We supply drives to builders of packaging and metalworking machines, who bolt them into their own frames. We need a flange-mounted industrial servo motor to go with our inverters.

1. Output: 8.5 kW at 3,000 rpm, which is 27.1 N m continuously, and 105 N m for peaks of a few seconds, in both directions.
2. Supply: our 400 V inverter gives 20 A continuously and 80 A for those peaks.
3. Position: the inverter must know the shaft's absolute position over many turns, also after a power cut.
4. Mounting: flange on the pattern of IEC 60072 FF215, with a 180 j6 spigot 4 mm high and four 14 mm holes on a 215 mm circle for M12 bolts. The bolts go in from the motor's side.
5. Shaft end: 32 k6 by 58 mm, plain for clamping hubs, with an M12 centre thread and its shoulder level with the flange face.
6. Belt drives: a steady pull of 2,000 N at the middle of the shaft end.
7. Room: at most 450 mm behind the flange face, 220 mm wide and 190 mm above the shaft's axis.
8. Mass: at most 60 kg. One hook must be able to lift it, with a load of 1,000 N on the lifting point.
9. Surroundings: air up to 40 °C, dust, water jets, and sometimes gear oil at the flange. IP65 once the customer's glands are in. No coolant is available.
10. Connections: an M40 x 1.5 gland for power, an M16 x 1.5 gland for a winding temperature signal, and a 12-pin M23 connector for position.
11. Volume and price: 800 a year, at a mid-market price. Customers will pay for reliability, but not for a special.

The designer's answer:

## What the numbers ask for

The continuous torque sets the heat, the peak torque sets the joints, and the belt sets the shaft and front bearing. All lengths below run from the flange face toward the rear.

With the front bearing's middle at 30 mm and the rear one's at 350.5 mm, the belt pulls 59 mm ahead of the front bearing. That bearing carries 2,000 x (1 + 59/320.5) = 2,370 N, and the rear one 370 N.

## Making the torque without a fan

| Choice | Option | Outcome |
|---|---|---|
| Rotor | Induction cage | At 3% slip it puts 8,500 x 0.03/0.97 = 260 W into the rotor, where heat leaves worst |
| | **Permanent magnets** | No slip loss |
| Cooling | Fan at the rear | Only 41 mm of length is left for fan and cowl, and dust clogs it |
| | **Finned housing** | No fan to clog, but the fins need dusting; the heat needs a test |
| Frame | Iron housing, shields and terminal box | About 12 kg of aluminium becomes 32 kg, and the motor 71 kg |
| | **Aluminium** | About 51 kg |

The stator is 168 mm outside, with a 100 mm bore and a 200 mm stack. Rated shear at the gap is 27.1/(2 x π/4 x 0.1² x 0.2) = 8.6 kPa, modest enough to try without forced air.

There are 36 slots and six poles. Each slot holds seven turns of eight 1.0 mm wires. Eight wires give 6.3 mm², so 18 A is 2.9 A/mm². I estimate 1.6 N m per ampere: 17 A at the rated torque and 66 A at the peak. Iron losses and saturation add a little, so I count on 18 A and 70 A.

Cogging repeats every 10 degrees. The magnets therefore lie in five rows, each turned 2 degrees from the last, which spreads them evenly over one period. One rotor sheet with three pairs of keyways does this: the pair used and the way round that a pack goes on set its turn.

At 3,000 rpm each 42 g magnet pulls outward with 0.042 x 0.047 x 314² = 195 N. Glue and a 0.4 mm glass bandage hold it: the bandage alone would see 6 x 195/(2π x 0.4 x 40) = 12 MPa, and glass tape bears hundreds. The bandage is 98 mm outside and leaves a 1 mm gap.

## Keeping the stator tight in a hot housing

Aluminium outgrows the stack by 0.0019 mm per kelvin. A press fit of 0.1 mm, the tightest our shop makes, would be loose after 53 K of warming. Instead the seat has 0.1 mm of play, filled with heat-conducting epoxy that cures at 140 °C. Cooling to 20 °C shrinks the housing by 120 x 0.0019 = 0.23 mm onto the stack; at 100 °C, 0.08 mm remains. A key clocks the stator on its way in. The housing stays wider round the stack, so its front register is finished afterwards.

## A shaft end that stays put

If the rear bearing located the shaft, 60 K of warming would move the shaft end by about 320 x 11.5e-6 x 60 = 0.2 mm. So the front 6208 locates it, between a shoulder and a circlip, and a cap clamps its outer ring. The rear 6306 slides against a wave spring, with an O-ring to stop creep.

The shaft's circlip groove is 37.5 mm across. The belt bends it with 2,000 x 50 = 100,000 N mm, or 19 MPa nominal. The peak torque gives 16 MPa in the 32 mm end. With a notch factor of 4 these become 76 and 64 MPa. C45 carries both, as it endures about 250 MPa of reversed bending and 150 MPa of reversed torsion.

## Getting at the bolts

The front shield narrows behind its flange, so M12 bolts have 14.9 mm from their axis to the neck. The M8 screws that join shield and housing lie in line with the mounting holes; their 13 mm heads pass through the 14 mm holes. At the peak they see 105/0.1075 = 980 N together. Four screws at only 10 kN each hold 6,000 N by friction at 0.15.

One of them also holds the lifting lug. The motor's centre of mass lies about 118 mm behind the lug's eye, 76 mm to its side and 110 mm below it, so a single hook pulls at a slant: of 1,000 N, 660 N act forward, 430 N sideways and 620 N upward. The hook pulls 51 mm above the screw. There a 4 mm lug would bend with 660 x 51/((30 - 9) x 4²/6) = 600 MPa, far beyond the yield of S355. At 12 mm it is 67 MPa, and 87 MPa with the sideways and upward shares. S355 breaks at 470 MPa, so the margin is above the four-fold one usual for lifting gear.

The lug grows into the shield, as the M12 bolt needs the room in front of it, and 4 mm of shield stay clamped beneath it. Its square foot keeps the sideways share from turning it round the screw. The screw takes 660 x 62/11 = 3,700 N of tension, less than its 10 kN of preload, and 1,800 N across. Together that is 133 MPa, a sixth of the strength of class 8.8. The 26 mm eye lets a hook up to 11 mm thick lie at the slant. The rear ears have M6 threads for eye bolts, to level the motor.

## Position and cables

The encoder's shaft is screwed to the motor's shaft. A 0.5 mm spring plate holds its body against turning, but lets it follow runout and heat growth. A rigid mount would load the encoder's own bearings with both.

Three phase leads, two thermistor leads and the encoder lead rise through a PTFE sleeve into the terminal box. The phases end on three M6 studs, beside an earth screw. The encoder lead has a plug at both ends, so it passes through a 16 x 8 slot in the rear shield, which a slit grommet then covers.

## Keeping water out

The shaft seal's sprung lip faces outward, toward water and gear oil. Each shield has an O-ring on its spigot, and each bearing cap screw a bonded seal. The 2 mm gaskets lie in 1.6 mm recesses, so metal meets metal at 20% squeeze.

## Materials and processes at 800 a year

| Piece | Material | Process | What it asks |
|---|---|---|---|
| Housing | 6063-T6 | extruded, ends and seat machined | fins, screw columns and key groove run lengthwise |
| Shields | A356 | sand cast, machined | draft; four corner cores at the front |
| Box, lid, encoder cover | A356 | gravity die cast | draft, rounded corners |
| Stator and rotor sheets | M400-50A | stamped | 320,000 of each repay the dies |
| Shaft | C45 | turned, keyways milled, ground | lead-ins, ground shoulder feet |
| Bearing cap | 42CrMo4 | turned | must spring |
| Rotor end plates | stainless 303 | turned | twelve balance threads each |
| Slot liners, wedges | PET | cut from channel | constant section |
| Torque plate; lug | stainless spring steel 301; S355 | laser cut | flat |
| Entry ring, bush | brass C360 | turned | undercuts behind threads |
| Lead sleeve | PTFE | turned | collar trapped under the box |
| Gaskets, grommet | FKM, NBR, silicone | die cut | flat |

Pressure die casting would need costlier tools than 800 a year can carry. Bearings, seals, magnets, encoder, connectors and screws are bought.

## Assembly and service

1. Wind and impregnate the stator, then bond it into the hot housing.
2. Build the rotor on the shaft, bandage and balance it. Slide on the bearing cap, then fit the bearings, circlip and front shield.
3. Guide the rotor in and screw on the front shield.
4. Pass the encoder plug through the rear shield, fit the shield, then the grommet and encoder.
5. Fit the box, connect the leads and close the lid.

The encoder is reached by four cover screws. Once the encoder is unscrewed, the front bearing comes out with the rotor and front shield.

## Check against the brief

| Need | Verdict |
|---|---|
| 1 Output | To be tested. About 500 W of loss should bring the housing to 100 °C in 40 °C air, if a quarter goes into the machine's flange |
| 2 Current | To be tested; 18 A and 70 A estimated |
| 3 Position | Met: absolute encoder, 4,096 turns, read anew after a power cut |
| 4, 5 Flange and shaft end | Met: four 14 mm holes on 215 mm, spigot 4 mm high; shaft end 58 mm long, 32 +0.018/+0.002 mm (k6), with M12 thread and its shoulder at the flange face. For the spigot our lathe needs +0.015/-0.013 mm and j6 allows +0.014/-0.011, so every spigot is gauged and only those within j6 are used |
| 6 Belt pull | Met for strength: 76 of about 250 MPa in the notched shaft, 2,370 N on a front bearing with a static rating near 18 kN. Bearing life is open, see below |
| 7 Room | Met, without the customer's plug: 409 of 450 mm long, 200 of 220 mm wide over the rear ears, 172.5 of 190 mm high. The M23 socket ends at 400.5 mm, which leaves 49.5 mm for plug and cable. Whether they count is a question for the buyer; if they don't fit, the socket must be an angled one |
| 8 Mass and lifting | Met: about 51 of 60 kg. On one hook, 1,000 N at the slant gives the lug 87 MPa and its screw 133 MPa, both with more than four-fold margin against breaking |
| 9 IP65 | To be tested, with glands fitted, against dust, water jets and gear oil at the flange |
| 10 Connections | Met: M40 x 1.5 entry ring, M16 x 1.5 entry bush, 12-pin M23 socket |
| 11 Price | Not costed; parts and working hours must be added up before release |

Weak spots:

- **Front bearing life.** With a catalogue rating near 30 kN, full pull at full speed gives (30/2.37)³ million turns, about 11,000 hours. The brief names no life, so the buyer must say what constant belt duty needs. If it is more, the front bearing must grow, say to a 6308.
- **Hot grease.** The bearings may run at 90 to 100 °C, hence the high-temperature grease.
- **Hot housing.** At 100 °C it burns a hand that touches it. Our mounting instructions must require the machine builder to fit a guard that air can pass through wherever a hand can reach the motor. The guard is part of his machine, and its shape follows his frame; his consent is still to be sought. The heat test is run with such a guard, as it may cost some cooling.
- **PET in the slots.** It is weaker in heat than the class F wire, so our inverter's thermistor trip must be set at 130 °C.
- **Bearing clamp.** Tolerances spread the cap's force from about 3 to 13 kN, an estimate to be measured.

design.py (build123d, millimetres) builds the pieces and their assembly, and ends with product, the parts list, where each made piece names the folder of its shop programs. Part 1 of 2:

FILE: design.py
"""Three-phase permanent-magnet servo motor, frame 100, 8.5 kW at 3000 rpm, flange mounted.

The shaft runs along x, and the flange's mounting face is x = 0. Pieces that lie round the shaft are
built about their own z axis, with their y upward; the terminal box and what is in it are built upright.
"""
import math

from build123d import *


# Frame
AXIS_HEIGHT = 100
FRAME = 190
CORNER_CUT = 12.5
BOLT_CIRCLE = 215  # IEC 60072 FF215; the shield screws lie in line with its holes
DRAFT = 1.5
EDGE = 0.5
LEAD_IN = 1
CAST_R, DIE_R = 3, 1.5
PITCH = {2.5: 0.45, 3: 0.5, 4: 0.7, 5: 0.8, 6: 1, 8: 1.25, 12: 1.75}  # ISO 261 coarse
CLEAR = {3: 3.4, 5: 5.5, 6: 6.6, 8: 9}  # ISO 273 medium
DRILL_POINT = 118

# Front shield
FLANGE_T = 13.5
MOUNT_HOLE = 14
SPIGOT_D, SPIGOT_H = 180, 4  # IEC 60072 FF215, j6
NECK_FLAT = 72
PLATE_X = 66
HOUSING_X = 82
RECESS_D, RECESS_FLOOR = 170, 10
HUB_D, HUB_FACE = 68, 2.5
HUB_STEP_D, HUB_STEP = 84, 7
HUB_BORE = 41
RIB_PAIRS, RIB_SPREAD, RIB_TOP, RIB_T, RIB_DRAFT, RIB_FOOT_R = 6, 10, 3.5, 3.5, 5, 2
NOTCH_W, NOTCH_IN, NOTCH_DEEP, NOTCH_OFF, NOTCH_R = 14, 4, 3.5, 33, 3
CAP_CIRCLE, CAP_SPOT = 120, 11
SPOT_DEEP = 0.5
WEB_BACK = 18
CAVITY_D = 169
FRONT_HUB_D = 98
CAP_BOSS_W = 14
SEAL_X, SEAL_RELIEF_D, SEAL_BORE_END = 9, 72, 16.5
REGISTER_D, REGISTER_L, REGISTER_PLAY = 180, 8, 0.02  # the shields' spigots in the housing, H7/h6
ORING_CORD, ORING_GROOVE_D, ORING_GROOVE_W, ORING_AT = 2, 176.8, 2.65, 4

# Lifting lug
LUG_W, LUG_T, LUG_REACH, LUG_EYE, LUG_HEAD_D, LUG_FOOT = 30, 12, 38, 26, 42, 11  # one hook pulls it forward and sideways too
LUG_SEAT_FROM, LUG_SEAT_R = 64.5, 3

# Housing
HOUSING_L = 274
TUBE_D = 188
FIN_T, FIN_ROOT_R = 3, 1.2
FIN_PLACES = (37, 49, 62)
SIDE_FIN = 25.5
BAND_W = 60
COLUMN_D, COLUMN_WEB, COLUMN_CAP_T = 17, 10, 3.5
EXTRUDED_BORE = 166
REGISTER_DEEP = 9
SHIELD_THREAD = 24
LEAD_HOLE_X, LEAD_HOLE_D = 327, 34
BOX_SCREWS = [(x, y) for x in (242, 340) for y in (-22, 22)]
BOX_THREAD = 8.5
REAR_X = HOUSING_X + HOUSING_L

# Rear shield, measured from the housing's end
REAR_PLATE_T = 9
EAR_W, EAR_REACH, EAR_FROM, EAR_TO, EAR_R, EAR_BLEND = 20, 131.5, 6, 24, 3, 5
EAR_HOLE_AT = 15  # M6 right through to the counterbore, for the 13 mm shank of a DIN 580 eye bolt
EAR_STOCK = 2  # milled off each ear's end, so that the eye bolt's collar seats square
REAR_COUNTERBORE, REAR_SCREW_SEAT = 15, 11
REAR_HUB_D, REAR_HUB_L = 88, 17
POT_D, POT_BORE, POT_FLOOR = 124, 110, 13
POT_RELIEF_D, POT_RELIEF_DEEP = 90, 1.5
REAR_SHOULDER_D = 58
CREEP_GROOVE_D, CREEP_RING_AT = 75.3, -10  # an O-ring keeps the floating outer ring from creeping round in its seat
CABLE_SLOT, CABLE_SLOT_AT, CABLE_D = (16, 8), 49, 5  # the encoder lead's plug passes through it
GROMMET_SEAT, GROMMET_DEEP, GROMMET_T, GROMMET_SLIT, GROMMET_GRIP = (19, 11), 5, 3, 3, 0.4
COVER_CIRCLE, COVER_THREAD = 138, 12

# Encoder cover and torque plate
COVER_H, COVER_WALL, COVER_FLANGE_T, COVER_EAR_D, COVER_CROWN_R = 29, 4, 6, 14, 6
GASKET_T, GASKET_ROOM, GASKET_PLAY = 2, 1.6, 0.2  # each gasket is squeezed 20% in its recess when metal meets metal
COVER_GASKET_D, COVER_GASKET_BORE = 120, 112
TORQUE_T, TORQUE_D, TORQUE_BORE, TORQUE_SPAN, TORQUE_TAB, TORQUE_THREAD = 0.5, 87, 18, 98, 8, 7
LEAF_W, LEAF_GAP, LEAF_ROOT_R = 1.5, 1.5, 0.6  # the torque plate's four leaves
INNER_LEAF_L, OUTER_LEAF_L, OUTER_LEAF_SPAN = 52, 50, 66

# Bearings (ISO 15: bore, outside, width, land of the inner ring) and what holds them
FRONT_BEARING, FRONT_BEARING_X = (40, 80, 18, 52.6), 21  # 6208
REAR_BEARING, REAR_BEARING_X = (30, 72, 19, 44.6), 341  # 6306
BEARING_GRIP, FLOAT_PLAY = 0.01, 0.01  # the middle of k5 on the shaft, and of H6 where the rear outer ring slides
BALL_PLAY = 0.03
SEAL_D, SEAL_W, SEAL_TRACK_D = 62, 7, 39.9  # DIN 3760; the track lies within h11, and the bearing passes clear over it
CIRCLIP_T, CIRCLIP_GROOVE_D, CIRCLIP_GROOVE_W = 1.75, 37.5, 1.85  # DIN 471
WAVE_D, WAVE_BORE, WAVE_T, WAVE_H = 71.5, 61, 0.8, 3.2  # 6.2 high when free
CAP_D, CAP_T, CAP_BORE, CAP_NOSE, CAP_NOSE_BORE, CAP_PLAY = 134, 5, 49, 3, 70, 0.1
CAP_NIP = 0.3  # the cap springs so far to seat on the hub: 0.09 to 0.39 over all limits, which clamps the ring with 3 to 13 kN
CAP_X = FRONT_BEARING_X + FRONT_BEARING[2]
FRONT_HUB_END = CAP_X + CAP_NOSE - CAP_NIP

# Stator
STACK_X, SHEETS, SHEET_T = 92, 400, 0.5
STATOR_D, STATOR_BORE = 168, 100
# The housing outgrows the stack by 0.0019 a kelvin, so the seat's play is filled with heat-conducting epoxy that cures at 140 C. Cooling then shrinks
# the housing onto the stack, 0.23 tight at 20 C and 0.08 at 100 C: the film is always pressed, carries the heat, and holds 3000 N m by friction alone.
STATOR_PLAY = 0.1
STATOR_KEY_W, STATOR_KEY_H, STATOR_KEY_IN_CORE, STATOR_KEY_PLAY = 6, 4, 2, 0.4  # it clocks the stator on its way in, and is bedded in the same epoxy
SLOTS, TOOTH_W, SLOT_MOUTH, SLOT_LIP, SLOT_FROM, SLOT_TO, SLOT_R = 36, 4.6, 2.6, 50.8, 52, 71, 1
LINER_T, LINER_CUFF = 0.5, 3
WEDGE_FROM, WEDGE_TO = 51, 56  # a cap that seats on the teeth's shoulders and laps 4 inside the liner
COIL_TO, HEAD_FROM, HEAD_TO, HEAD_T, LINK_D = 70, 71, 80, 11, 4
HEAD_REACH = {"V": 15, "U": 26.5, "W": 38}  # the three tiers of the heads, from the stack
FIRST_SLOT = {"U": -35, "V": 5, "W": 45}  # degrees clockwise from the top, seen on the shaft end; each chain of coils is open between this slot and the next
STACK_L = SHEETS * SHEET_T
STACK_END = STACK_X + STACK_L
SLOT_ANGLE = 360 / SLOTS

# Rotor
CORE_D, CORE_BORE, CORE_SHRINK = 90, 50, 0.06
CORE_HOLE_D, CORE_HOLE_CIRCLE = 7, 72
POLES, MAGNET_ROWS, MAGNET_T, MAGNET_ARC, STAGGER = 6, 5, 3.5, 50, 2
GLUE_LINE, MAGNET_END_PLAY = 0.1, 0.5
POLE_RIB_W, POLE_RIB_H = 7.5, 1.2  # the ribs between which the magnets lie
BANDAGE_T = 0.4
END_PLATE_T = 8
BALANCE_HOLES, BALANCE_CIRCLE, BALANCE_THREAD = 12, 82, 8
KEY_W, KEY_H, KEY_L, KEY_IN_SHAFT, KEY_IN_CORE, KEY_PLAY = 8, 7, 180, 4, 3.3, 0.05  # DIN 6885; two keys lie opposite, so the rotor is in balance
KEYWAY_TURNS = [180 / POLES + i * (360 / POLES + STAGGER) for i in range(MAGNET_ROWS // 2 + 1)]  # each pair of a sheet's keyways lies one stagger further on
MAGNET_BORE = CORE_D + 2 * GLUE_LINE
MAGNET_D = MAGNET_BORE + 2 * MAGNET_T
PACK_L = STACK_L / MAGNET_ROWS
MAGNET_L = PACK_L - MAGNET_END_PLAY

# Shaft
END_D, END_L, END_GRIP = 32, 58, 0.01
CENTRE_THREAD, CENTRE_SINK_D, CENTRE_PLAIN_D, CENTRE_PLAIN_L = 28, 18, 13, 9.5  # DIN 332 D M12
SHOULDER_D, COLLAR_D, COLLAR_X = 48, 55, 52
REAR_STEP_D, TAIL_D, TAIL_X, TAIL_END = 40, 24, 362, 368
PILOT_D, PILOT_DEEP, TAIL_THREAD = 10, 10, 25
SHOULDER_R = 0.8  # ground at the foot of the four shoulders that locate something
CORE_SEAT_END = STACK_END + END_PLATE_T + 2
# Each step of the shaft: diameter, from, to, and the lead-in at its outer end
FRONT_STEPS = [(END_D + END_GRIP, -END_L, 0, LEAD_IN), (SEAL_TRACK_D, 0, FRONT_BEARING_X, LEAD_IN),
               (FRONT_BEARING[0] + BEARING_GRIP, FRONT_BEARING_X, CAP_X, 0), (SHOULDER_D, CAP_X, COLLAR_X, 0)]
REAR_STEPS = [(CORE_BORE + CORE_SHRINK, STACK_X - END_PLATE_T, CORE_SEAT_END, LEAD_IN), (REAR_STEP_D, CORE_SEAT_END, REAR_BEARING_X, 0),
              (REAR_BEARING[0] + BEARING_GRIP, REAR_BEARING_X, TAIL_X, LEAD_IN), (TAIL_D, TAIL_X, TAIL_END, EDGE)]
SHOULDER_FEET = [(step[0] / 2, step[2]) for step in FRONT_STEPS[::2]] + [(step[0] / 2, step[1]) for step in REAR_STEPS[::2]]

# Encoder
ENCODER_D, ENCODER_L, ENCODER_SHAFT_D, ENCODER_SHAFT_L, ENCODER_HOLES = 50, 32, 15, 28, 38
ENCODER_BOSS_D, ENCODER_BOSS_H = 7, 1.5  # they hold its face off the torque plate
PLUG_W, PLUG_T, PLUG_L, PLUG_KEY = 11, 6, 12, 2  # the same keyed plug ends the encoder lead at both ends
PLUG_AT, PLUG_FLOOR, HEADER, PLUG_GRIP = 25, 21, (14, 9, 5), 0.04
ENCODER_X = REAR_X + POT_FLOOR + TORQUE_T

# Terminal box, measured from the middle of its underside
PLINTH_H = 1
BOX_X, BOX_Z = 287.5, FRAME / 2 + PLINTH_H
BOX_L, BOX_W, BOX_H, BOX_CUT, BOX_DRAFT, BOX_FOOT_R = 142, 127, 64, 8, 1, 2
RIM_L, RIM_W, RIM_H, RIM_CUT = 147, 132, 6, 9
RIM_LIP, RIM_RECESS_R = 1.6, 8
LID_SCREWS = [(x, y) for x in (-64, 64) for y in (-57, 57)]
BOX_WALL, BOX_FLOOR, BOX_BOSS_R, LID_THREAD = 4, 5, 7, 13
ENTRY_WALL = 10
SOCKET_WALL, SOCKET_PAD_W = 8, 28
POWER_ENTRY, SMALL_ENTRY, SOCKET_AT = (-21, 32), (29, 26), (-10, 43)
ENTRY_FACE = BOX_L / 2 - 1
FINE_PITCH = 1.5  # EN 60423 threads for cable entries
UNDERCUT_W, UNDERCUT_DEEP = 2.65, 1.1  # where their threads run out
RING_D, RING_COLLAR, RING_THREAD_D, RING_THREAD_L, RING_BORE = 50, 2.5, 45, 9, 40
BUSH_D, BUSH_L, BUSH_THREAD_D, BUSH_THREAD_L, BUSH_BORE, BUSH_TAPPED = 19.5, 12, 16, 9, 10, 10.5
BUSH_RELIEF_D = 16.3  # the gland's thread runs out in it, so that glands with up to 10 of thread seat on the face
SOCKET_D, SOCKET_L, SOCKET_THREAD_D = 26, 43, 20
SPOT_ROOM = 1
POST_H = 18  # the posts on the box's floor
BOARD_X, BOARD_SCREW_SPAN = -5, 80
EARTH_AT, STRIP_AT = (-36, -46), (-42, 38)
POSTS = [((BOARD_X, -BOARD_SCREW_SPAN / 2), 14, 5), ((BOARD_X, BOARD_SCREW_SPAN / 2), 14, 5), (EARTH_AT, 14, 6), (STRIP_AT, 12, 2.5)]  # place, diameter, thread
POST_THREAD, FLOOR_SPOT = 11, 12
SEAT_X, SEAT_L, SEAT_W, SEAT_R, SEAT_GROOVE_W, SEAT_LAND = 3.5, 118, 55, 7, 3, 4  # the middle line of the plinth's gasket
SLEEVE_BORE, SLEEVE_DOWN, SLEEVE_UP, SLEEVE_COLLAR_D, SLEEVE_COLLAR_T, SLEEVE_PLAY = 30, 12, 8, 38, 2, 0.4

# Lid
LID_H, LID_EDGE_H, LID_BEVEL, LID_SEAT, LID_SCALLOP_R, LID_SCALLOP_DRAFT = 12.5, 5.5, 3.5, 4.5, 10, 12
LID_STEP = 1
LID_WALL = 3.5
LID_Z = BOX_Z + BOX_H

# Bought parts in the box
BOARD_L, BOARD_W, BOARD_T, BOARD_EAR_T, STUD_PITCH, STUD_L, BARRIER_H = 94, 26, 14, 8, 22, 16, 10
LUG_PALM_T, LUG_BARREL_D, LUG_END = 1.7, 5.5, 18
STRIP_PITCH, STRIP_W, STRIP_H, STRIP_BASE, STRIP_WIRE_Z, STRIP_SCREW_SPAN = 8, 16.5, 13, 6.4, 3.4, 8.4
WASHER = (6.4, 12, 1.6)  # ISO 7089 M6
LOCK_WASHERS = {5: (5.1, 8.8, 1.6), 6: (6.1, 9.9, 1.6), 8: (8.1, 12.7, 2)}  # DIN 7980
SEALING_RING = (5.7, 9, 1)  # a steel ring with a bonded lip, drawn as one
SENSOR_D, SENSOR_L, SENSOR_SLEEVE_D, SENSOR_SLEEVE_L, SENSOR_TURN = 4.5, 12, 6, 28, -55
STAR_D, STAR_L = 10, 20

# Labels: length, width, and the place of their middle along the motor
FOIL_T = 0.2
RATING_LABEL, WARNING_LABEL, ROUND_LABEL = (74, 37, 120), (31, 50, 177), (26, 26, 25)

ON_BASE = (Align.CENTER, Align.CENTER, Align.MIN)
UNDER_BASE = (Align.CENTER, Align.CENTER, Align.MAX)
FROM_LEFT = (Align.MIN, Align.CENTER)
# The floors of the two headers that take the encoder lead's plugs
ENCODER_HEADER = Location((0, PLUG_FLOOR, PLUG_AT), (-90, 0, 0))
SOCKET_HEADER = Location((0, 0, -SOCKET_WALL), (0, 180, 0))


def polar(radius, degrees):
    return radius * math.cos(math.radians(degrees)), radius * math.sin(math.radians(degrees))


def lean(height, degrees=DRAFT):
    """How far a drafted wall leans over that height."""
    return height * math.tan(math.radians(degrees))


def on_diagonals(circle):
    return [polar(circle / 2, 45 + 90 * i) for i in range(4)]


def half_section(points, rounds=None, bevels=None):
    """A section to revolve about z, from (radius, z) corners; rounds and bevels go by the corner's number."""
    with BuildSketch() as section:
        with BuildLine():
            Polyline(*points, close=True)
        make_face()
        for operation, sizes in ((fillet, rounds), (chamfer, bevels)):
            for i, size in (sizes or {}).items():
                operation(section.vertices().sort_by_distance((*points[i], 0))[0], size)
    return Plane.XZ * section.sketch


def cut_rectangle(length, width, cut):
    """A rectangle with its corners cut at 45 degrees."""
    with BuildSketch() as outline:
        Rectangle(length, width)
        chamfer(outline.vertices(), cut)
    return outline.sketch


def sharp_corners(face):
    edges = face.outer_wire().order_edges()
    kinks = [b.position_at(0) for a, b in zip(edges, [*edges[1:], edges[0]]) if a.tangent_at(1).get_angle(b.tangent_at(0)) > 1]
    return [face.vertices().sort_by_distance(kink)[0] for kink in kinks]


def underside(part):
    return part.faces().sort_by(Axis.Z)[0]


def drilled_depth(d, thread):
    return thread + 2.5 * PITCH[d]


def tapped_hole(d, thread):
    """A blind tapped hole that runs down from z = 0, with the rest of its tap drill's hole."""
    core, deep = (d - PITCH[d]) / 2, drilled_depth(d, thread)
    point = core / math.tan(math.radians(DRILL_POINT / 2))
    with BuildPart() as hole:
        revolve(half_section([(0, 0), (d / 2, 0), (d / 2, -thread), (core, -thread), (core, -deep), (0, -deep - point)]), Axis.Z)
    return hole.part


def register(face, way):
    """The outside of a shield's spigot with its O-ring groove, from the joint face to the spigot's end."""
    r, groove = (REGISTER_D - REGISTER_PLAY) / 2, ORING_GROOVE_D / 2
    near, far = ORING_AT - ORING_GROOVE_W / 2, ORING_AT + ORING_GROOVE_W / 2
    corners = [(r, 0), (r, near), (groove, near), (groove, far), (r, far), (r, REGISTER_L - EDGE), (r - EDGE, REGISTER_L)]
    return [(radius, face + way * z) for radius, z in corners]


# ---------------------------------------------------------------- front shield

def flange_recess():
    """The room in the flange face, round the stepped hub."""
    outer, hub, step = RECESS_D / 2, HUB_D / 2, HUB_STEP_D / 2
    top = -2 * SPIGOT_H
    return half_section([(hub - lean(HUB_FACE - top, RIB_DRAFT), top), (hub + lean(HUB_STEP - HUB_FACE, RIB_DRAFT), HUB_STEP),
                         (step, HUB_STEP), (step + lean(RECESS_FLOOR - HUB_STEP, RIB_DRAFT), RECESS_FLOOR),
                         (outer - lean(RECESS_FLOOR + SPIGOT_H), RECESS_FLOOR), (outer + lean(SPIGOT_H), top)],
                        rounds={1: 1.5, 2: 1, 3: 1.5, 4: 2})


def flange_ribs():
    """Six pairs of radial ribs, round on top; a cap screw stands between each pair."""
    base = RECESS_FLOOR + EDGE / 2
    foot = RIB_T / 2 + lean(base - RIB_TOP, RIB_DRAFT)
    with BuildPart() as rib:
        with BuildSketch(Plane.YZ.offset(HUB_D / 2 - 2)) as section:
            Polygon((-RIB_T / 2, RIB_TOP), (RIB_T / 2, RIB_TOP), (foot, base), (-foot, base), align=None)
            with Locations((0, base)):
                Rectangle(2 * (foot + RIB_FOOT_R), 1, align=(Align.CENTER, Align.MIN))
            fillet(section.vertices().group_by(Axis.Y)[1].sort_by(Axis.X)[1:3], RIB_FOOT_R)
            fillet(section.vertices().group_by(Axis.Y)[0], 1)
        extrude(amount=(RECESS_D - HUB_D) / 2 + 4)
    return [Rot(0, 0, 360 / RIB_PAIRS * i + side * RIB_SPREAD) * rib.part for i in range(RIB_PAIRS) for side in (-1, 1)]


def front_cavity(top):
    """The room for the front winding head, round the bearing hub."""
    wall = lambda z: CAVITY_D / 2 - lean(HOUSING_X + REGISTER_L - z)
    hub = lambda z: FRONT_HUB_D / 2 + lean(FRONT_HUB_END - z)
    return half_section([(hub(top), top), (hub(WEB_BACK), WEB_BACK), (wall(WEB_BACK), WEB_BACK), (wall(top), top)], rounds={1: CAST_R, 2: CAST_R})


def cap_bosses(top):
    """Six ribs from the bearing hub out to the cap screws."""
    with BuildPart() as bosses:
        with BuildSketch(Plane.XY.offset(WEB_BACK - 1)):
            with PolarLocations(CAP_CIRCLE / 2 - CAP_BOSS_W / 2, RIB_PAIRS):
                SlotCenterToCenter(CAP_BOSS_W, CAP_BOSS_W)
        extrude(amount=top - WEB_BACK + 1, taper=DRAFT)
    return bosses.solids()


def neck_gaps():
    """The four corner gaps between flange and plate, which give room for the bolts and keys."""
    face = (FRAME + NECK_FLAT) / 2 / math.sqrt(2)
    with BuildPart() as gap:
        with BuildSketch(Plane.XZ):
            with Locations((face, (FLANGE_T + PLATE_X) / 2)):
                RectangleRounded(FRAME / 2, PLATE_X - FLANGE_T, CAST_R, align=FROM_LEFT)
        extrude(amount=FRAME / 3, both=True)
    return [Rot(0, 0, 45 + 90 * i) * gap.part for i in range(4)]


def front_bores():
    """From the hub's inner end to its face: bearing seat, room for the circlip, seal seat, shaft passage."""
    seat, relief, seal, passage = FRONT_BEARING[1] / 2, SEAL_RELIEF_D / 2, SEAL_D / 2, HUB_BORE / 2
    return [(seat + LEAD_IN, FRONT_HUB_END), (seat, FRONT_HUB_END - LEAD_IN), (seat, FRONT_BEARING_X), (relief, FRONT_BEARING_X),
            (relief, SEAL_BORE_END), (seal + EDGE, SEAL_BORE_END), (seal, SEAL_BORE_END - EDGE), (seal, SEAL_X), (passage, SEAL_X), (passage, HUB_FACE)]


def make_front_shield():
    end = HOUSING_X + REGISTER_L
    with BuildPart() as shield:
        extrude(cut_rectangle(FRAME, FRAME, CORNER_CUT), amount=HOUSING_X)
        add(neck_gaps(), mode=Mode.SUBTRACT)
        revolve(half_section([(0, 0), (0, -SPIGOT_H), (SPIGOT_D / 2, -SPIGOT_H), (SPIGOT_D / 2, 0)], bevels={2: EDGE}), Axis.Z)
        revolve(half_section([(0, HOUSING_X), *register(HOUSING_X, 1), (0, end)]), Axis.Z)
        # the ribbed recess and its hub
        revolve(flange_recess(), Axis.Z, mode=Mode.SUBTRACT)
        with Locations((0, 0, HUB_FACE)):
            Cylinder(HUB_STEP_D / 2, end, align=UNDER_BASE, mode=Mode.SUBTRACT)
        add(flange_ribs())
        # the inside
        revolve(front_cavity(end + 1), Axis.Z, mode=Mode.SUBTRACT)
        add(cap_bosses(FRONT_HUB_END))
        with Locations((0, 0, FRONT_HUB_END)):
            Cylinder(CAP_CIRCLE / 2, end, align=ON_BASE, mode=Mode.SUBTRACT)
        revolve(half_section([(0, FRONT_HUB_END), *front_bores(), (0, HUB_FACE)]), Axis.Z, mode=Mode.SUBTRACT)
        # mounting holes, and behind them the holes and spot faces of the shield screws
        with Locations(*on_diagonals(BOLT_CIRCLE)):
            Cylinder(MOUNT_HOLE / 2, PLATE_X + SPOT_DEEP, align=ON_BASE, mode=Mode.SUBTRACT)
            Cylinder(CLEAR[8] / 2, end, align=ON_BASE, mode=Mode.SUBTRACT)
        with PolarLocations(CAP_CIRCLE / 2, RIB_PAIRS):
            Cylinder(CAP_SPOT / 2, RECESS_FLOOR + SPOT_DEEP, align=ON_BASE, mode=Mode.SUBTRACT)
            Cylinder(CLEAR[5] / 2, FRONT_HUB_END, align=ON_BASE, mode=Mode.SUBTRACT)
        # a lever notch in each edge of the flange
        with BuildSketch():
            with PolarLocations(0, 4):
                with Locations((FRAME / 2 - NOTCH_IN, -NOTCH_OFF)):
                    RectangleRounded(NOTCH_W, NOTCH_W, NOTCH_R, align=FROM_LEFT)
        extrude(amount=NOTCH_DEEP, mode=Mode.SUBTRACT)
        # the seat of the lifting lug
        with BuildSketch(Plane.XZ.offset(-LUG_SEAT_FROM)):
            with Locations((-FRAME / 2, PLATE_X + LUG_T)):
                RectangleRounded(FRAME - 2 * LUG_SEAT_FROM + 2 * LUG_SEAT_R, LUG_T + 2, LUG_SEAT_R, align=(Align.CENTER, Align.MAX))
        extrude(amount=-FRAME / 2, mode=Mode.SUBTRACT)
    return shield.part


def make_lifting_lug():
    """Its square foot stands in the shield's seat, so that a slanting pull can't turn it round its screw."""
    with BuildPart() as lug:
        with BuildSketch():
            with Locations((LUG_FOOT - LUG_W / 2, -LUG_FOOT)):
                Rectangle(LUG_W, LUG_FOOT + LUG_REACH, align=(Align.CENTER, Align.MIN))
            with Locations((0, LUG_REACH)):
                Circle(LUG_HEAD_D / 2)
                Circle(LUG_EYE / 2, mode=Mode.SUBTRACT)
            Circle(CLEAR[8] / 2, mode=Mode.SUBTRACT)
        extrude(amount=LUG_T)
    return lug.part


def bearing_cap_section():
    nose, back = (FRONT_BEARING[1] - CAP_PLAY) / 2, CAP_NOSE + CAP_T
    return [(CAP_NOSE_BORE / 2, 0), (nose - EDGE, 0), (nose, EDGE), (nose, CAP_NOSE), (CAP_D / 2, CAP_NOSE), (CAP_D / 2, back - EDGE),
            (CAP_D / 2 - EDGE, back), (CAP_BORE / 2, back), (CAP_BORE / 2, CAP_NOSE), (CAP_NOSE_BORE / 2, CAP_NOSE)]


def make_bearing_cap():
    with BuildPart() as cap:
        revolve(half_section(bearing_cap_section()), Axis.Z)
        with PolarLocations(CAP_CIRCLE / 2, RIB_PAIRS):
            Hole(5 / 2)
    return cap.part


# ---------------------------------------------------------------- housing

def housing_section():
    """The extruded section: a tube, fins out to the square, two flat bands and four screw columns."""
    reach = (FRAME - CORNER_CUT) / math.sqrt(2)
    with BuildSketch() as section:
        Circle(TUBE_D / 2)
        for place in (*FIN_PLACES, SIDE_FIN):
            with Locations((0, place), (0, -place)):
                SlotOverall(FRAME, FIN_T)
        for place in FIN_PLACES:
            with Locations((place, 0), (-place, 0)):
                SlotOverall(FRAME, FIN_T, rotation=90)
        RectangleRounded(BAND_W, FRAME, EDGE)
        with PolarLocations(0, 4, start_angle=45):
            Rectangle(reach - 1, COLUMN_WEB, align=FROM_LEFT)
            with Locations((BOLT_CIRCLE / 2, 0)):
                Circle(COLUMN_D / 2)
            with Locations((reach - COLUMN_CAP_T, 0)):
                RectangleRounded(COLUMN_CAP_T, CORNER_CUT * math.sqrt(2), 1, align=FROM_LEFT)
        roots = [v for v in section.vertices() if abs(math.hypot(v.X, v.Y) - TUBE_D / 2) < 0.01 and min(abs(v.X), abs(v.Y)) < FIN_PLACES[-1]]
        fillet(roots, FIN_ROOT_R)
        # the narrow nooks behind the outer fins are filled
        with Locations(*on_diagonals(BOLT_CIRCLE - COLUMN_D + FIN_T)):
            Rectangle(COLUMN_D, COLUMN_D)
        Circle(EXTRUDED_BORE / 2, mode=Mode.SUBTRACT)
        # the groove for the stator's key
        with Locations((0, STATOR_D / 2 - STATOR_KEY_IN_CORE)):
            RectangleRounded(STATOR_KEY_W + STATOR_KEY_PLAY, 2 * STATOR_KEY_H + 2 * STATOR_KEY_PLAY, 2 * EDGE, mode=Mode.SUBTRACT)
    return section.sketch


def make_housing():
    mouth, seat = REGISTER_D / 2, (STATOR_D + STATOR_PLAY) / 2
    top = Plane((0, FRAME / 2, -HOUSING_X), x_dir=(0, 0, 1), z_dir=(0, 1, 0))  # its x and y are the motor's
    with BuildPart() as housing:
        extrude(housing_section(), amount=HOUSING_L)
        # registers for the shields, and the stator's seat with its shoulder
        revolve(half_section([(0, 0), (mouth + LEAD_IN, 0), (mouth, LEAD_IN), (mouth, REGISTER_DEEP), (seat + EDGE, REGISTER_DEEP), (seat, REGISTER_DEEP + EDGE),
                              (seat, STACK_END - HOUSING_X), (0, STACK_END - HOUSING_X)]), Axis.Z, mode=Mode.SUBTRACT)
        revolve(half_section([(0, HOUSING_L), (mouth + LEAD_IN, HOUSING_L), (mouth, HOUSING_L - LEAD_IN), (mouth, HOUSING_L - REGISTER_DEEP),
                              (0, HOUSING_L - REGISTER_DEEP)]), Axis.Z, mode=Mode.SUBTRACT)
        with Locations(Plane.XY.offset(HOUSING_L), Plane.XY.rotated((180, 0, 0))):
            with Locations(*on_diagonals(BOLT_CIRCLE)):
                add(tapped_hole(8, SHIELD_THREAD), mode=Mode.SUBTRACT)
        # under the terminal box
        with Locations(top):
            with Locations(*BOX_SCREWS):
                add(tapped_hole(5, BOX_THREAD), mode=Mode.SUBTRACT)
            with Locations((LEAD_HOLE_X, 0)):
                Cylinder(LEAD_HOLE_D / 2, FRAME / 4, align=UNDER_BASE, mode=Mode.SUBTRACT)
    return housing.part


# ---------------------------------------------------------------- rear shield and encoder housing

def with_ears(plate, top):
    """The plate with four bars along its diagonals, whose ends stand out as lifting ears and feet, as cast."""
    with BuildPart() as casting:
        add(plate)
        with BuildSketch(Plane.XY.offset(EAR_FROM)):
            with PolarLocations(POT_BORE / 2 + 2, 4, start_angle=45):
                RectangleRounded(EAR_REACH + EAR_STOCK - POT_BORE / 2 - 2, EAR_W, EAR_R, align=FROM_LEFT)
        extrude(amount=top - EAR_FROM, taper=DRAFT)
        on_plate = casting.edges().filter_by_position(Axis.Z, REAR_PLATE_T - 0.01, REAR_PLATE_T + 0.01)
        fillet([edge for edge in on_plate if max(abs(edge.center().X), abs(edge.center().Y)) < FRAME / 2 - CORNER_CUT], EAR_BLEND)
    return casting.part


def rear_bores():
    """From the hub's end to the encoder pot: bearing seat, shoulder for the wave spring, relief under the torque plate, the gasket's recess."""
    seat, shoulder = (REAR_BEARING[1] + FLOAT_PLAY) / 2, REAR_BEARING_X + REAR_BEARING[2] + WAVE_H - REAR_X
    return [(seat + LEAD_IN, -REAR_HUB_L), (seat, LEAD_IN - REAR_HUB_L), (seat, shoulder), (REAR_SHOULDER_D / 2, shoulder),
            (REAR_SHOULDER_D / 2, POT_FLOOR - POT_RELIEF_DEEP), (POT_RELIEF_D / 2, POT_FLOOR - POT_RELIEF_DEEP), (POT_RELIEF_D / 2, POT_FLOOR),
            (POT_BORE / 2, POT_FLOOR), (POT_BORE / 2, EAR_TO - GASKET_ROOM), (COVER_GASKET_D / 2, EAR_TO - GASKET_ROOM), (COVER_GASKET_D / 2, EAR_TO)]


def rear_cavity(low):
    """The room behind the rear winding head, between spigot and hub."""
    hub = lambda z: REAR_HUB_D / 2 + lean(REAR_HUB_L + z)
    wall = lambda z: CAVITY_D / 2 - lean(REGISTER_L + z)
    return half_section([(hub(low), low), (hub(0), 0), (wall(0), 0), (wall(low), low)], rounds={1: CAST_R, 2: CAST_R})


def encoder_pot(top):
    foot = POT_D / 2 + lean(EAR_TO - REAR_PLATE_T)
    return half_section([(0, EAR_FROM), (foot + 2 * CAST_R, EAR_FROM), (foot + 2 * CAST_R, REAR_PLATE_T), (foot, REAR_PLATE_T),
                         (foot - lean(top - REAR_PLATE_T), top), (0, top)], rounds={3: CAST_R})


def make_rear_shield():
    with BuildPart() as plate:
        extrude(cut_rectangle(FRAME, FRAME, CORNER_CUT), amount=REAR_PLATE_T)
    with BuildPart() as shield:
        add(with_ears(plate.part, EAR_TO))
        # pot, spigot, hub and bores
        revolve(encoder_pot(EAR_TO), Axis.Z)
        revolve(half_section([(0, 0), *register(0, -1), (CAP_CIRCLE / 2, -REGISTER_L), (CAP_CIRCLE / 2, -REAR_HUB_L), (0, -REAR_HUB_L)]), Axis.Z)
        revolve(rear_cavity(-REAR_HUB_L - 1), Axis.Z, mode=Mode.SUBTRACT)
        revolve(half_section([(0, -REAR_HUB_L), *rear_bores(), (0, EAR_TO)]), Axis.Z, mode=Mode.SUBTRACT)
        with Locations((0, 0, CREEP_RING_AT)):
            Cylinder(CREEP_GROOVE_D / 2, ORING_GROOVE_W, mode=Mode.SUBTRACT)
        with Locations(Plane.XY.offset(EAR_TO)):
            with Locations(*on_diagonals(BOLT_CIRCLE)):
                CounterBoreHole(CLEAR[8] / 2, REAR_COUNTERBORE / 2, EAR_TO - REAR_SCREW_SEAT)
            with Locations(*on_diagonals(COVER_CIRCLE)):
                add(tapped_hole(5, COVER_THREAD), mode=Mode.SUBTRACT)
        with Locations((-TORQUE_SPAN / 2, 0, POT_FLOOR), (TORQUE_SPAN / 2, 0, POT_FLOOR)):
            add(tapped_hole(3, TORQUE_THREAD), mode=Mode.SUBTRACT)
        for size, depth in ((GROMMET_SEAT, GROMMET_DEEP), (CABLE_SLOT, POT_FLOOR + CAST_R + 1)):
            with BuildSketch(Plane.XY.offset(POT_FLOOR)):
                with Locations((0, CABLE_SLOT_AT)):
                    SlotOverall(*size)
            extrude(amount=-depth, mode=Mode.SUBTRACT)
        # a flat seat and a tapped hole in the end of each ear
        with PolarLocations(EAR_REACH, 4, start_angle=45):
            with Locations(Location((0, 0, EAR_HOLE_AT), (0, 90, 0))):
                Box(2 * EAR_W, 2 * EAR_W, 2 * EAR_STOCK, align=ON_BASE, mode=Mode.SUBTRACT)
                Cylinder(6 / 2, EAR_REACH - BOLT_CIRCLE / 2, align=UNDER_BASE, mode=Mode.SUBTRACT)
    return shield.part


def cover_outline():
    with BuildSketch() as outline:
        Circle(POT_D / 2)
        for angle in (45, -45):
            SlotCenterToCenter(COVER_CIRCLE, COVER_EAR_D, rotation=angle)
        fillet([v for v in outline.vertices() if abs(math.hypot(v.X, v.Y) - POT_D / 2) < 0.01], CAST_R)
    return outline.sketch


def cover_dome(inset):
    """The cover's dome; set in by the wall, it is the room for the encoder."""
    r = lambda z: POT_BORE / 2 + COVER_WALL - inset - lean(z, 2 * DRAFT)
    return half_section([(0, 0), (r(0), 0), (r(COVER_H - inset), COVER_H - inset), (0, COVER_H - inset)], rounds={2: COVER_CROWN_R - inset})


def cover_body():
    """The cover as cast."""
    with BuildPart() as cover:
        extrude(cover_outline(), amount=COVER_FLANGE_T)
        draft(cover.faces().sort_by(Axis.Z)[1:-1], Plane.XY, 2 * DRAFT)
        revolve(cover_dome(0), Axis.Z)
        fillet(cover.edges().filter_by_position(Axis.Z, COVER_FLANGE_T, COVER_FLANGE_T).sort_by(SortBy.LENGTH)[-1], DIE_R)
        revolve(cover_dome(COVER_WALL), Axis.Z, mode=Mode.SUBTRACT)
    return cover.part


def make_encoder_cover():
    with BuildPart() as cover:
        add(cover_body())
        with Locations(Plane.XY.offset(COVER_FLANGE_T)):
            with Locations(*on_diagonals(COVER_CIRCLE)):
                CounterBoreHole(CLEAR[5] / 2, CAP_SPOT / 2, SPOT_DEEP)
    return cover.part


def make_cover_gasket():
    return ring(COVER_GASKET_BORE, COVER_GASKET_D - 2 * GASKET_PLAY, GASKET_T)


def make_cable_grommet():
    """Slit to its hole, it goes on the encoder lead once the plug is through the slot."""
    with BuildPart() as grommet:
        with BuildSketch():
            SlotOverall(*(size + GROMMET_GRIP for size in GROMMET_SEAT))
            Circle(CABLE_D / 2, mode=Mode.SUBTRACT)
            Rectangle(GROMMET_SLIT, GROMMET_SEAT[1], align=(Align.CENTER, Align.MAX), mode=Mode.SUBTRACT)
        extrude(amount=GROMMET_T)
    return grommet.part


def make_torque_plate():
    """The encoder hangs on two leaves along x, and the plate on two along y. So the encoder follows the shaft across
    (120 N/mm) and along (7 N/mm), and is held only against turning (2700 N m/rad)."""
    with BuildSketch() as slits:
        RectangleRounded(INNER_LEAF_L, LEAF_W + 2 * LEAF_GAP, LEAF_ROOT_R)
        Circle(TORQUE_TAB / 2 + LEAF_GAP)
        Rectangle(INNER_LEAF_L + 1, LEAF_W, mode=Mode.SUBTRACT)
        Circle(TORQUE_TAB / 2, mode=Mode.SUBTRACT)
        fillet([corner for slit in slits.faces() for corner in sharp_corners(slit)], LEAF_ROOT_R)
    with BuildPart() as plate:
        with BuildSketch() as outline:
            Circle(TORQUE_D / 2)
            Rectangle(OUTER_LEAF_SPAN + LEAF_W, TORQUE_D + 1, mode=Mode.INTERSECT)
            SlotCenterToCenter(TORQUE_SPAN, TORQUE_TAB)
            fillet(sharp_corners(outline.face()), LEAF_GAP)
            with GridLocations(OUTER_LEAF_SPAN - LEAF_W - LEAF_GAP, 1, 2, 1):
                SlotOverall(OUTER_LEAF_L, LEAF_GAP, rotation=90, mode=Mode.SUBTRACT)
            with GridLocations(1, ENCODER_HOLES, 1, 2):
                add(slits.sketch, mode=Mode.SUBTRACT)
                Circle(CLEAR[3] / 2, mode=Mode.SUBTRACT)
            with GridLocations(TORQUE_SPAN, 1, 2, 1):
                Circle(CLEAR[3] / 2, mode=Mode.SUBTRACT)
            Circle(TORQUE_BORE / 2, mode=Mode.SUBTRACT)
        extrude(amount=TORQUE_T)
    return plate.part


# ---------------------------------------------------------------- stator

def slot_half_width(radius, inset=0):
    """Half a slot's width between parallel-sided teeth."""
    half = math.radians(SLOT_ANGLE / 2)
    return radius * math.tan(half) - (TOOTH_W / 2 + inset) / math.cos(half)


def slot_corners():
    """One slot, lying along x, from its mouth round to its mouth."""
    side = [(STATOR_BORE / 2 - 1, SLOT_MOUTH / 2), (SLOT_LIP, SLOT_MOUTH / 2), (SLOT_FROM, slot_half_width(SLOT_FROM)), (SLOT_TO, slot_half_width(SLOT_TO))]
    return [(x, -y) for x, y in side] + side[::-1]


def slot_body(inset, start, end, radius=0):
    with BuildSketch() as body:
        near, far = slot_half_width(start, inset), slot_half_width(end, inset)
        Polygon((start, -near), (end, -far), (end, far), (start, near), align=None)
        if radius:
            fillet(body.vertices().group_by(Axis.X)[-1], radius)
    return body.sketch


def make_stator_lamination():
    with BuildSketch() as slot:
        Polygon(*slot_corners(), align=None)
        fillet(slot.vertices().group_by(Axis.X)[-1], SLOT_R)
    with BuildPart() as lamination:
        with BuildSketch():
            Circle(STATOR_D / 2)
            Circle(STATOR_BORE / 2, mode=Mode.SUBTRACT)
            with PolarLocations(0, SLOTS, start_angle=SLOT_ANGLE / 2):
                add(slot.sketch, mode=Mode.SUBTRACT)
            with Locations((0, STATOR_D / 2)):
                RectangleRounded(STATOR_KEY_W + KEY_PLAY, 2 * STATOR_KEY_IN_CORE, EDGE / 2, mode=Mode.SUBTRACT)
        extrude(amount=SHEET_T)
    return lamination.part


def make_slot_liner():
    with BuildPart() as liner:
        with BuildSketch():
            add(slot_body(0, SLOT_FROM, SLOT_TO, SLOT_R))
            add(slot_body(LINER_T, SLOT_FROM - 1, SLOT_TO - LINER_T, SLOT_R - LINER_T), mode=Mode.SUBTRACT)
        extrude(amount=STACK_L + 2 * LINER_CUFF)
    return liner.part


def make_slot_wedge():
    with BuildPart() as wedge:
        with BuildSketch():
            add(slot_body(LINER_T, WEDGE_FROM, WEDGE_TO))
            Polygon(*slot_corners(), align=None, mode=Mode.INTERSECT)
            add(slot_body(2 * LINER_T, WEDGE_FROM + LINER_T, WEDGE_TO + 1), mode=Mode.SUBTRACT)
        extrude(amount=STACK_L + 2 * LINER_CUFF)
    return wedge.part


def phase_winding(phase):
    """Six coils in series, each of 7 turns of 8 wires over five slots, drawn as the room that they fill; the first slot lies along x."""
    reach, coil_angle = HEAD_REACH[phase], 360 / POLES
    front, back = -reach, STACK_L + reach
    side = slot_body(2 * LINER_T, WEDGE_FROM + LINER_T, WEDGE_TO + 1) + slot_body(LINER_T, WEDGE_TO, HEAD_TO + 1)
    with BuildPart() as winding:
        revolve(half_section([(WEDGE_FROM, front), (HEAD_TO, front), (HEAD_TO, front + HEAD_T), (COIL_TO, front + HEAD_T), (COIL_TO, back - HEAD_T),
                              (HEAD_TO, back - HEAD_T), (HEAD_TO, back), (WEDGE_FROM, back)], rounds={0: 8, 1: 3, 2: 3, 5: 3, 6: 3, 7: 8}), Axis.Z)
        with BuildSketch(Plane.XY.offset(front - 1)):
            Circle(HEAD_TO + 1)
            Circle(HEAD_FROM, mode=Mode.SUBTRACT)
            with PolarLocations(0, POLES, start_angle=SLOT_ANGLE / 2):
                Rectangle(FRAME, TOOTH_W + 2 * LINER_T + 1, align=FROM_LEFT, mode=Mode.SUBTRACT)
            for start in (0, SLOT_ANGLE):
                with PolarLocations(0, POLES, start_angle=start):
                    add(side)
        extrude(amount=back - front + 2, mode=Mode.INTERSECT)
        # five links from coil to coil, end to end and start to start, so that neighbouring coils are opposed; none joins the first two slots
        with PolarLocations((HEAD_FROM + HEAD_TO) / 2, POLES - 1, start_angle=coil_angle + SLOT_ANGLE / 2, angular_range=360 - coil_angle):
            with Locations(Location((0, 0, back - HEAD_T / 2), (90, 0, 0))):
                Cylinder(LINK_D / 2, 2 * TOOTH_W)
    return winding.part


def make_phase_winding_u():
    return phase_winding("U")


def make_phase_winding_v():
    return phase_winding("V")


def make_phase_winding_w():
    return phase_winding("W")


# ---------------------------------------------------------------- rotor

def shaft_outline():
    """From the output end over the collar to the tail."""
    points = []
    for d, start, end, cut in FRONT_STEPS:
        points += [(d / 2 - cut, start)] * bool(cut) + [(d / 2, start + cut), (d / 2, end)]
    points += [(COLLAR_D / 2, COLLAR_X), (COLLAR_D / 2, STACK_X - END_PLATE_T)]
    for d, start, end, cut in REAR_STEPS:
        points += [(d / 2, start), (d / 2, end - cut)] + [(d / 2 - cut, end)] * bool(cut)
    return points


def make_shaft():
    sink = (CENTRE_SINK_D - CENTRE_PLAIN_D) / 2 / math.tan(math.radians(30))
    with BuildPart() as shaft:
        corners = [(0, -END_L), *shaft_outline(), (0, TAIL_END)]
        revolve(half_section(corners, rounds={corners.index(foot): SHOULDER_R for foot in SHOULDER_FEET}), Axis.Z)
        # the centre of the output end
        with Locations(Location((0, 0, -END_L), (180, 0, 0))):
            add(tapped_hole(12, CENTRE_THREAD), mode=Mode.SUBTRACT)
            Cylinder(CENTRE_PLAIN_D / 2, CENTRE_PLAIN_L, align=UNDER_BASE, mode=Mode.SUBTRACT)
            Cone(CENTRE_PLAIN_D / 2, CENTRE_SINK_D / 2, sink, align=UNDER_BASE, mode=Mode.SUBTRACT)
        # circlip groove, keyways, and the encoder's pilot and thread
        with BuildSketch(Plane.XY.offset(FRONT_BEARING_X)):
            Circle(COLLAR_D / 2)
            Circle(CIRCLIP_GROOVE_D / 2, mode=Mode.SUBTRACT)
        extrude(amount=-CIRCLIP_GROOVE_W, mode=Mode.SUBTRACT)
        with BuildSketch(*(plane.offset(CORE_BORE / 2 - KEY_IN_SHAFT) for plane in (Plane.YZ, Plane.YZ.rotated((0, 0, 180))))):
            with Locations((0, STACK_X + STACK_L / 2)):
                SlotOverall(KEY_L, KEY_W, rotation=90)
        extrude(amount=KEY_H, mode=Mode.SUBTRACT)
        with Locations((0, 0, TAIL_END)):
            add(tapped_hole(5, TAIL_THREAD), mode=Mode.SUBTRACT)
            Cylinder(PILOT_D / 2, PILOT_DEEP, align=UNDER_BASE, mode=Mode.SUBTRACT)
            Cone(PILOT_D / 2, PILOT_D / 2 + EDGE, EDGE, align=UNDER_BASE, mode=Mode.SUBTRACT)
    return shaft.part


def make_rotor_lamination():
    """The pair of keyways that a pack sits on, and the way round that it goes on, set the stagger of its row of magnets."""
    with BuildPart() as lamination:
        with BuildSketch():
            Circle(CORE_D / 2)
            with PolarLocations(0, POLES // 2, angular_range=180):
                Rectangle(CORE_D + 2 * POLE_RIB_H, POLE_RIB_W)
            Circle(CORE_BORE / 2, mode=Mode.SUBTRACT)
            for turn in KEYWAY_TURNS:
                RectangleRounded(CORE_BORE + 2 * KEY_IN_CORE, KEY_W + KEY_PLAY, EDGE / 2, rotation=turn, mode=Mode.SUBTRACT)
            with PolarLocations(CORE_HOLE_CIRCLE / 2, POLES, start_angle=180 / POLES):
                Circle(CORE_HOLE_D / 2, mode=Mode.SUBTRACT)
        extrude(amount=SHEET_T)
    return lamination.part


def make_end_plate():
    """It closes the core and takes the balance screws; the bandage ends on its rim."""
    bore, rim = CORE_BORE / 2, MAGNET_D / 2
    with BuildPart() as plate:
        revolve(half_section([(bore, -END_PLATE_T), (rim, -END_PLATE_T), (rim, 0), (bore, 0)], bevels={0: LEAD_IN, 1: EDGE, 3: LEAD_IN}), Axis.Z)
        with PolarLocations(BALANCE_CIRCLE / 2, BALANCE_HOLES):
            Hole(BALANCE_THREAD / 2)
    return plate.part


def make_magnet():
    with BuildPart() as magnet:
        with BuildSketch():
            Polygon((0, 0), polar(CORE_D, -MAGNET_ARC / 2), polar(CORE_D, MAGNET_ARC / 2), align=None)
            Circle(MAGNET_BORE / 2, mode=Mode.SUBTRACT)
            Circle(MAGNET_D / 2, mode=Mode.INTERSECT)
        extrude(amount=MAGNET_L)
    return magnet.part


def ring(bore, outside, high):
    with BuildPart() as part:
        Cylinder(outside / 2, high, align=ON_BASE)
        Hole(bore / 2)
    return part.part


def make_bandage():
    return ring(MAGNET_D, MAGNET_D + 2 * BANDAGE_T, STACK_L + 2 * END_PLATE_T - 2 * EDGE)


# ---------------------------------------------------------------- terminal box

def box_room_outline():
    """The room in the box at its rim, between the four screw bosses and the thick walls that take the entries' threads."""
    half_l, half_w = (size / 2 + lean(BOX_H, BOX_DRAFT) - BOX_WALL for size in (BOX_L, BOX_W))
    with BuildSketch() as room:
        Rectangle(2 * half_l, 2 * half_w)
        for x, y in LID_SCREWS:
            with Locations((x + math.copysign(BOX_BOSS_R, x), y + math.copysign(BOX_BOSS_R, y))):
                RectangleRounded(4 * BOX_BOSS_R, 4 * BOX_BOSS_R, BOX_BOSS_R, mode=Mode.SUBTRACT)
        with Locations((-half_l, 0)):
            Rectangle(2 * (ENTRY_WALL - BOX_WALL), BOX_W, mode=Mode.SUBTRACT)
        with Locations((half_l, SOCKET_AT[0])):
            Trapezoid(SOCKET_PAD_W + 4 * (SOCKET_WALL - BOX_WALL), 2 * (SOCKET_WALL - BOX_WALL), 45, rotation=90, mode=Mode.SUBTRACT)
        fillet(sharp_corners(room.face()), CAST_R)
    return room.sketch


def seat_outline(out):
    """So far outside the middle line of the gasket under the box, which runs round the screws and the lead hole."""
    with BuildSketch() as outline:
        with Locations((SEAT_X, 0)):
            RectangleRounded(SEAT_L + 2 * out, SEAT_W + 2 * out, SEAT_R + out)
    return outline.sketch


def rim_recess(play=0):
    """The outline of the lid gasket's recess."""
    inset = RIM_LIP + play
    with BuildSketch() as outline:
        add(cut_rectangle(RIM_L - 2 * inset, RIM_W - 2 * inset, RIM_CUT - inset * (2 - math.sqrt(2))))
        fillet(outline.vertices(), RIM_RECESS_R - play)
    return outline.sketch


def box_body():
    """The box as cast."""
    with BuildPart() as room:
        extrude(Plane.XY.offset(BOX_H) * box_room_outline(), amount=BOX_FLOOR - BOX_H, taper=BOX_DRAFT)
        # posts for the terminal board, the earth screw and the strip
        for place, d, _ in POSTS:
            with Locations((*place, BOX_FLOOR)):
                Cone(d / 2 + lean(POST_H - BOX_FLOOR, 2 * DRAFT), d / 2, POST_H - BOX_FLOOR, align=ON_BASE, mode=Mode.SUBTRACT)
        fillet(underside(room).edges(), DIE_R)
    with BuildPart() as box:
        grown = 2 * lean(BOX_H - RIM_H, BOX_DRAFT)
        extrude(Plane.XY.offset(BOX_H - RIM_H) * cut_rectangle(BOX_L + grown, BOX_W + grown, BOX_CUT), amount=RIM_H - BOX_H, taper=BOX_DRAFT)
        fillet(underside(box).edges(), BOX_FOOT_R)
        extrude(Plane.XY.offset(BOX_H) * cut_rectangle(RIM_L, RIM_W, RIM_CUT), amount=-RIM_H, taper=BOX_DRAFT)
        extrude(seat_outline(SEAT_LAND), amount=-PLINTH_H)
        add(room.part, mode=Mode.SUBTRACT)
    return box.part

def end_wall(way):
    """The plane of the spot faces on the box's front (-1) or rear (1) wall, with z outward."""
    return Plane((way * ENTRY_FACE, 0, 0), x_dir=(0, way, 0), z_dir=(way, 0, 0))


def on_end_wall(way, place):
    return end_wall(way).location * Pos(way * place[0], place[1])


def make_terminal_box():
    with BuildPart() as box:
        add(box_body())
        extrude(Plane.XY.offset(BOX_H) * rim_recess(), amount=-GASKET_ROOM, mode=Mode.SUBTRACT)
        with Locations(*[(x, y, BOX_H - GASKET_ROOM) for x, y in LID_SCREWS]):
            add(tapped_hole(6, LID_THREAD), mode=Mode.SUBTRACT)
        for way, place, thread, collar in ((-1, POWER_ENTRY, RING_THREAD_D, RING_D), (-1, SMALL_ENTRY, BUSH_THREAD_D, BUSH_D), (1, SOCKET_AT, SOCKET_THREAD_D, SOCKET_D)):
            with Locations(on_end_wall(way, place)):
                Cylinder((collar + SPOT_ROOM) / 2, BOX_WALL, align=ON_BASE, mode=Mode.SUBTRACT)
                Cylinder(thread / 2, ENTRY_WALL + 1, align=UNDER_BASE, mode=Mode.SUBTRACT)
        # the floor
        with BuildSketch(Plane.XY.offset(-PLINTH_H)):
            add(seat_outline(SEAT_GROOVE_W / 2))
            add(seat_outline(-SEAT_GROOVE_W / 2), mode=Mode.SUBTRACT)
        extrude(amount=GASKET_ROOM, mode=Mode.SUBTRACT)
        with Locations(*[(x - BOX_X, y, BOX_FLOOR) for x, y in BOX_SCREWS]):
            CounterBoreHole(CLEAR[5] / 2, FLOOR_SPOT / 2, SPOT_DEEP, depth=BOX_FLOOR + PLINTH_H)
        with Locations(Location((LEAD_HOLE_X - BOX_X, 0, -PLINTH_H), (180, 0, 0))):
            CounterBoreHole(LEAD_HOLE_D / 2, (SLEEVE_COLLAR_D + SLEEVE_PLAY) / 2, SLEEVE_COLLAR_T + SLEEVE_PLAY, depth=SLEEVE_UP)
        for place, _, d in POSTS:
            with Locations((*place, POST_H)):
                add(tapped_hole(d, min(POST_THREAD, 3 * d)), mode=Mode.SUBTRACT)
    return box.part


def lid_body():
    """The lid as cast: a rim, and a bevelled panel with a scallop for each screw."""
    with BuildPart() as lid:
        extrude(cut_rectangle(RIM_L, RIM_W, RIM_CUT), amount=LID_SEAT, taper=DRAFT)
        with BuildPart() as panel:
            with BuildSketch(Plane.XY.offset(LID_SEAT)):
                Rectangle(RIM_L - 2 * LID_STEP, RIM_W - 2 * LID_STEP)
            extrude(amount=LID_H - LID_SEAT, taper=DRAFT)
            chamfer(panel.faces().sort_by(Axis.Z)[-1].edges(), LID_BEVEL, LID_H - LID_EDGE_H, reference=panel.faces().sort_by(Axis.Z)[-1])
            with BuildSketch(Plane.XY.offset(LID_H)):
                for x, y in LID_SCREWS:
                    with Locations((x + math.copysign(LID_SCALLOP_R, x), y + math.copysign(LID_SCALLOP_R, y))):
                        r = LID_SCALLOP_R + lean(LID_H - LID_SEAT, LID_SCALLOP_DRAFT)
                        RectangleRounded(2 * (LID_SCALLOP_R + r), 2 * (LID_SCALLOP_R + r), r)
            extrude(amount=LID_SEAT - LID_H, taper=LID_SCALLOP_DRAFT, mode=Mode.SUBTRACT)
        # the hollow underneath
        with BuildPart(mode=Mode.SUBTRACT) as room:
            with BuildSketch() as hollow:
                inset = 2 * (LID_WALL + LID_STEP + 2)
                Rectangle(RIM_L - inset, RIM_W - inset)
                with Locations(*LID_SCREWS):
                    Circle(LID_SCALLOP_R + LID_WALL, mode=Mode.SUBTRACT)
                fillet(hollow.vertices(), CAST_R)
            extrude(amount=LID_H - LID_WALL, taper=LID_SCALLOP_DRAFT)
            fillet(room.faces().sort_by(Axis.Z)[-1].edges(), DIE_R)
    return lid.part


def make_lid():
    with BuildPart() as lid:
        add(lid_body())
        with Locations(*[(x, y, LID_SEAT) for x, y in LID_SCREWS]):
            CounterBoreHole(CLEAR[6] / 2, FLOOR_SPOT / 2, SPOT_DEEP)
    return lid.part


def make_lid_gasket():
    with BuildPart() as gasket:
        with BuildSketch():
            add(rim_recess(GASKET_PLAY))
            add(box_room_outline(), mode=Mode.SUBTRACT)
            with Locations(*LID_SCREWS):
                Circle(CLEAR[6] / 2, mode=Mode.SUBTRACT)
        extrude(amount=GASKET_T)
    return gasket.part


def make_box_gasket():
    """Drawn about the middle of the box."""
    with BuildPart() as gasket:
        with BuildSketch():
            add(seat_outline(GASKET_T / 2))
            add(seat_outline(-GASKET_T / 2), mode=Mode.SUBTRACT)
        extrude(amount=GASKET_T)
    return gasket.part


def entry_stub(d, length):
    """The outside of an entry's threaded stub, from its end to the undercut beneath the collar."""
    r, neck = d / 2, d / 2 - UNDERCUT_DEEP
    return [(r - LEAD_IN, -length), (r, LEAD_IN - length), (r, -UNDERCUT_W), (neck, -UNDERCUT_W), (neck, 0)]


def make_entry_ring():
    """Takes an M40 x 1.5 gland (EN 60423) for the power cable."""
    bore, collar = RING_BORE / 2, RING_D / 2
    with BuildPart() as entry:
        revolve(half_section([(collar, 0), (collar, RING_COLLAR), (bore, RING_COLLAR), (bore, -RING_THREAD_L), *entry_stub(RING_THREAD_D, RING_THREAD_L)],
                             bevels={1: EDGE, 2: LEAD_IN}), Axis.Z)
    return entry.part


def make_entry_bush():
    """Takes an M16 x 1.5 gland (EN 60423) for the thermistor cable."""
    thread, relief, floor = BUSH_THREAD_D / 2, BUSH_RELIEF_D / 2, BUSH_L - BUSH_TAPPED
    with BuildPart() as bush:
        revolve(half_section([(BUSH_D / 2, 0), (BUSH_D / 2, BUSH_L), (thread, BUSH_L), (thread, floor + UNDERCUT_W), (relief, floor + UNDERCUT_W), (relief, floor),
                              (BUSH_BORE / 2, floor), (BUSH_BORE / 2, -BUSH_THREAD_L), *entry_stub(BUSH_THREAD_D, BUSH_THREAD_L)], bevels={1: EDGE}), Axis.Z)
    return bush.part


def make_lead_sleeve():
    """Keeps the leads off the metal edges where they rise into the box; its collar is shut in between housing and box."""
    bore, body, collar = SLEEVE_BORE / 2, (LEAD_HOLE_D - SLEEVE_PLAY) / 2, SLEEVE_COLLAR_D / 2
    with BuildPart() as sleeve:
        revolve(half_section([(bore, -SLEEVE_DOWN), (body, -SLEEVE_DOWN), (body, 0), (collar, 0), (collar, SLEEVE_COLLAR_T), (body, SLEEVE_COLLAR_T),
                              (body, SLEEVE_UP), (bore, SLEEVE_UP)], bevels={0: EDGE, 1: EDGE, 6: EDGE, 7: EDGE}), Axis.Z)
    return sleeve.part


# ---------------------------------------------------------------- bought parts

def cap_screw(d, length):
    """ISO 4762."""
    head, key = {2.5: (4.5, 2), 3: (5.5, 2.5), 5: (8.5, 4), 6: (10, 5), 8: (13, 6)}[d]
    with BuildPart() as screw:
        revolve(half_section([(0, -length), (d / 2, -length), (d / 2, 0), (head / 2, 0), (head / 2, d), (0, d)], bevels={1: min(0.6, 0.12 * d), 4: 0.08 * d}), Axis.Z)
        with BuildSketch(Plane.XY.offset(d)):
            RegularPolygon(key / 2, 6, major_radius=False)
        extrude(amount=-0.55 * d, mode=Mode.SUBTRACT)
    return screw.part


def make_balance_screw():
    """ISO 4026 M8 x 8."""
    r = BALANCE_THREAD / 2
    with BuildPart() as screw:
        revolve(half_section([(0, -END_PLATE_T), (r, -END_PLATE_T), (r, 0), (0, 0)], bevels={1: LEAD_IN, 2: EDGE}), Axis.Z)
        with BuildSketch():
            RegularPolygon(r / 2, 6, major_radius=False)
        extrude(amount=-r, mode=Mode.SUBTRACT)
    return screw.part


def hexagon(flats, high):
    with BuildPart() as part:
        with BuildSketch():
            RegularPolygon(flats / 2, 6, major_radius=False)
        extrude(amount=high)
        revolve(half_section([(0, 0), (flats / 2, 0), (flats / 2 + 1, 0.7), (flats / 2 + 1, high - 0.7), (flats / 2, high), (0, high)]), Axis.Z, mode=Mode.INTERSECT)
    return part.part
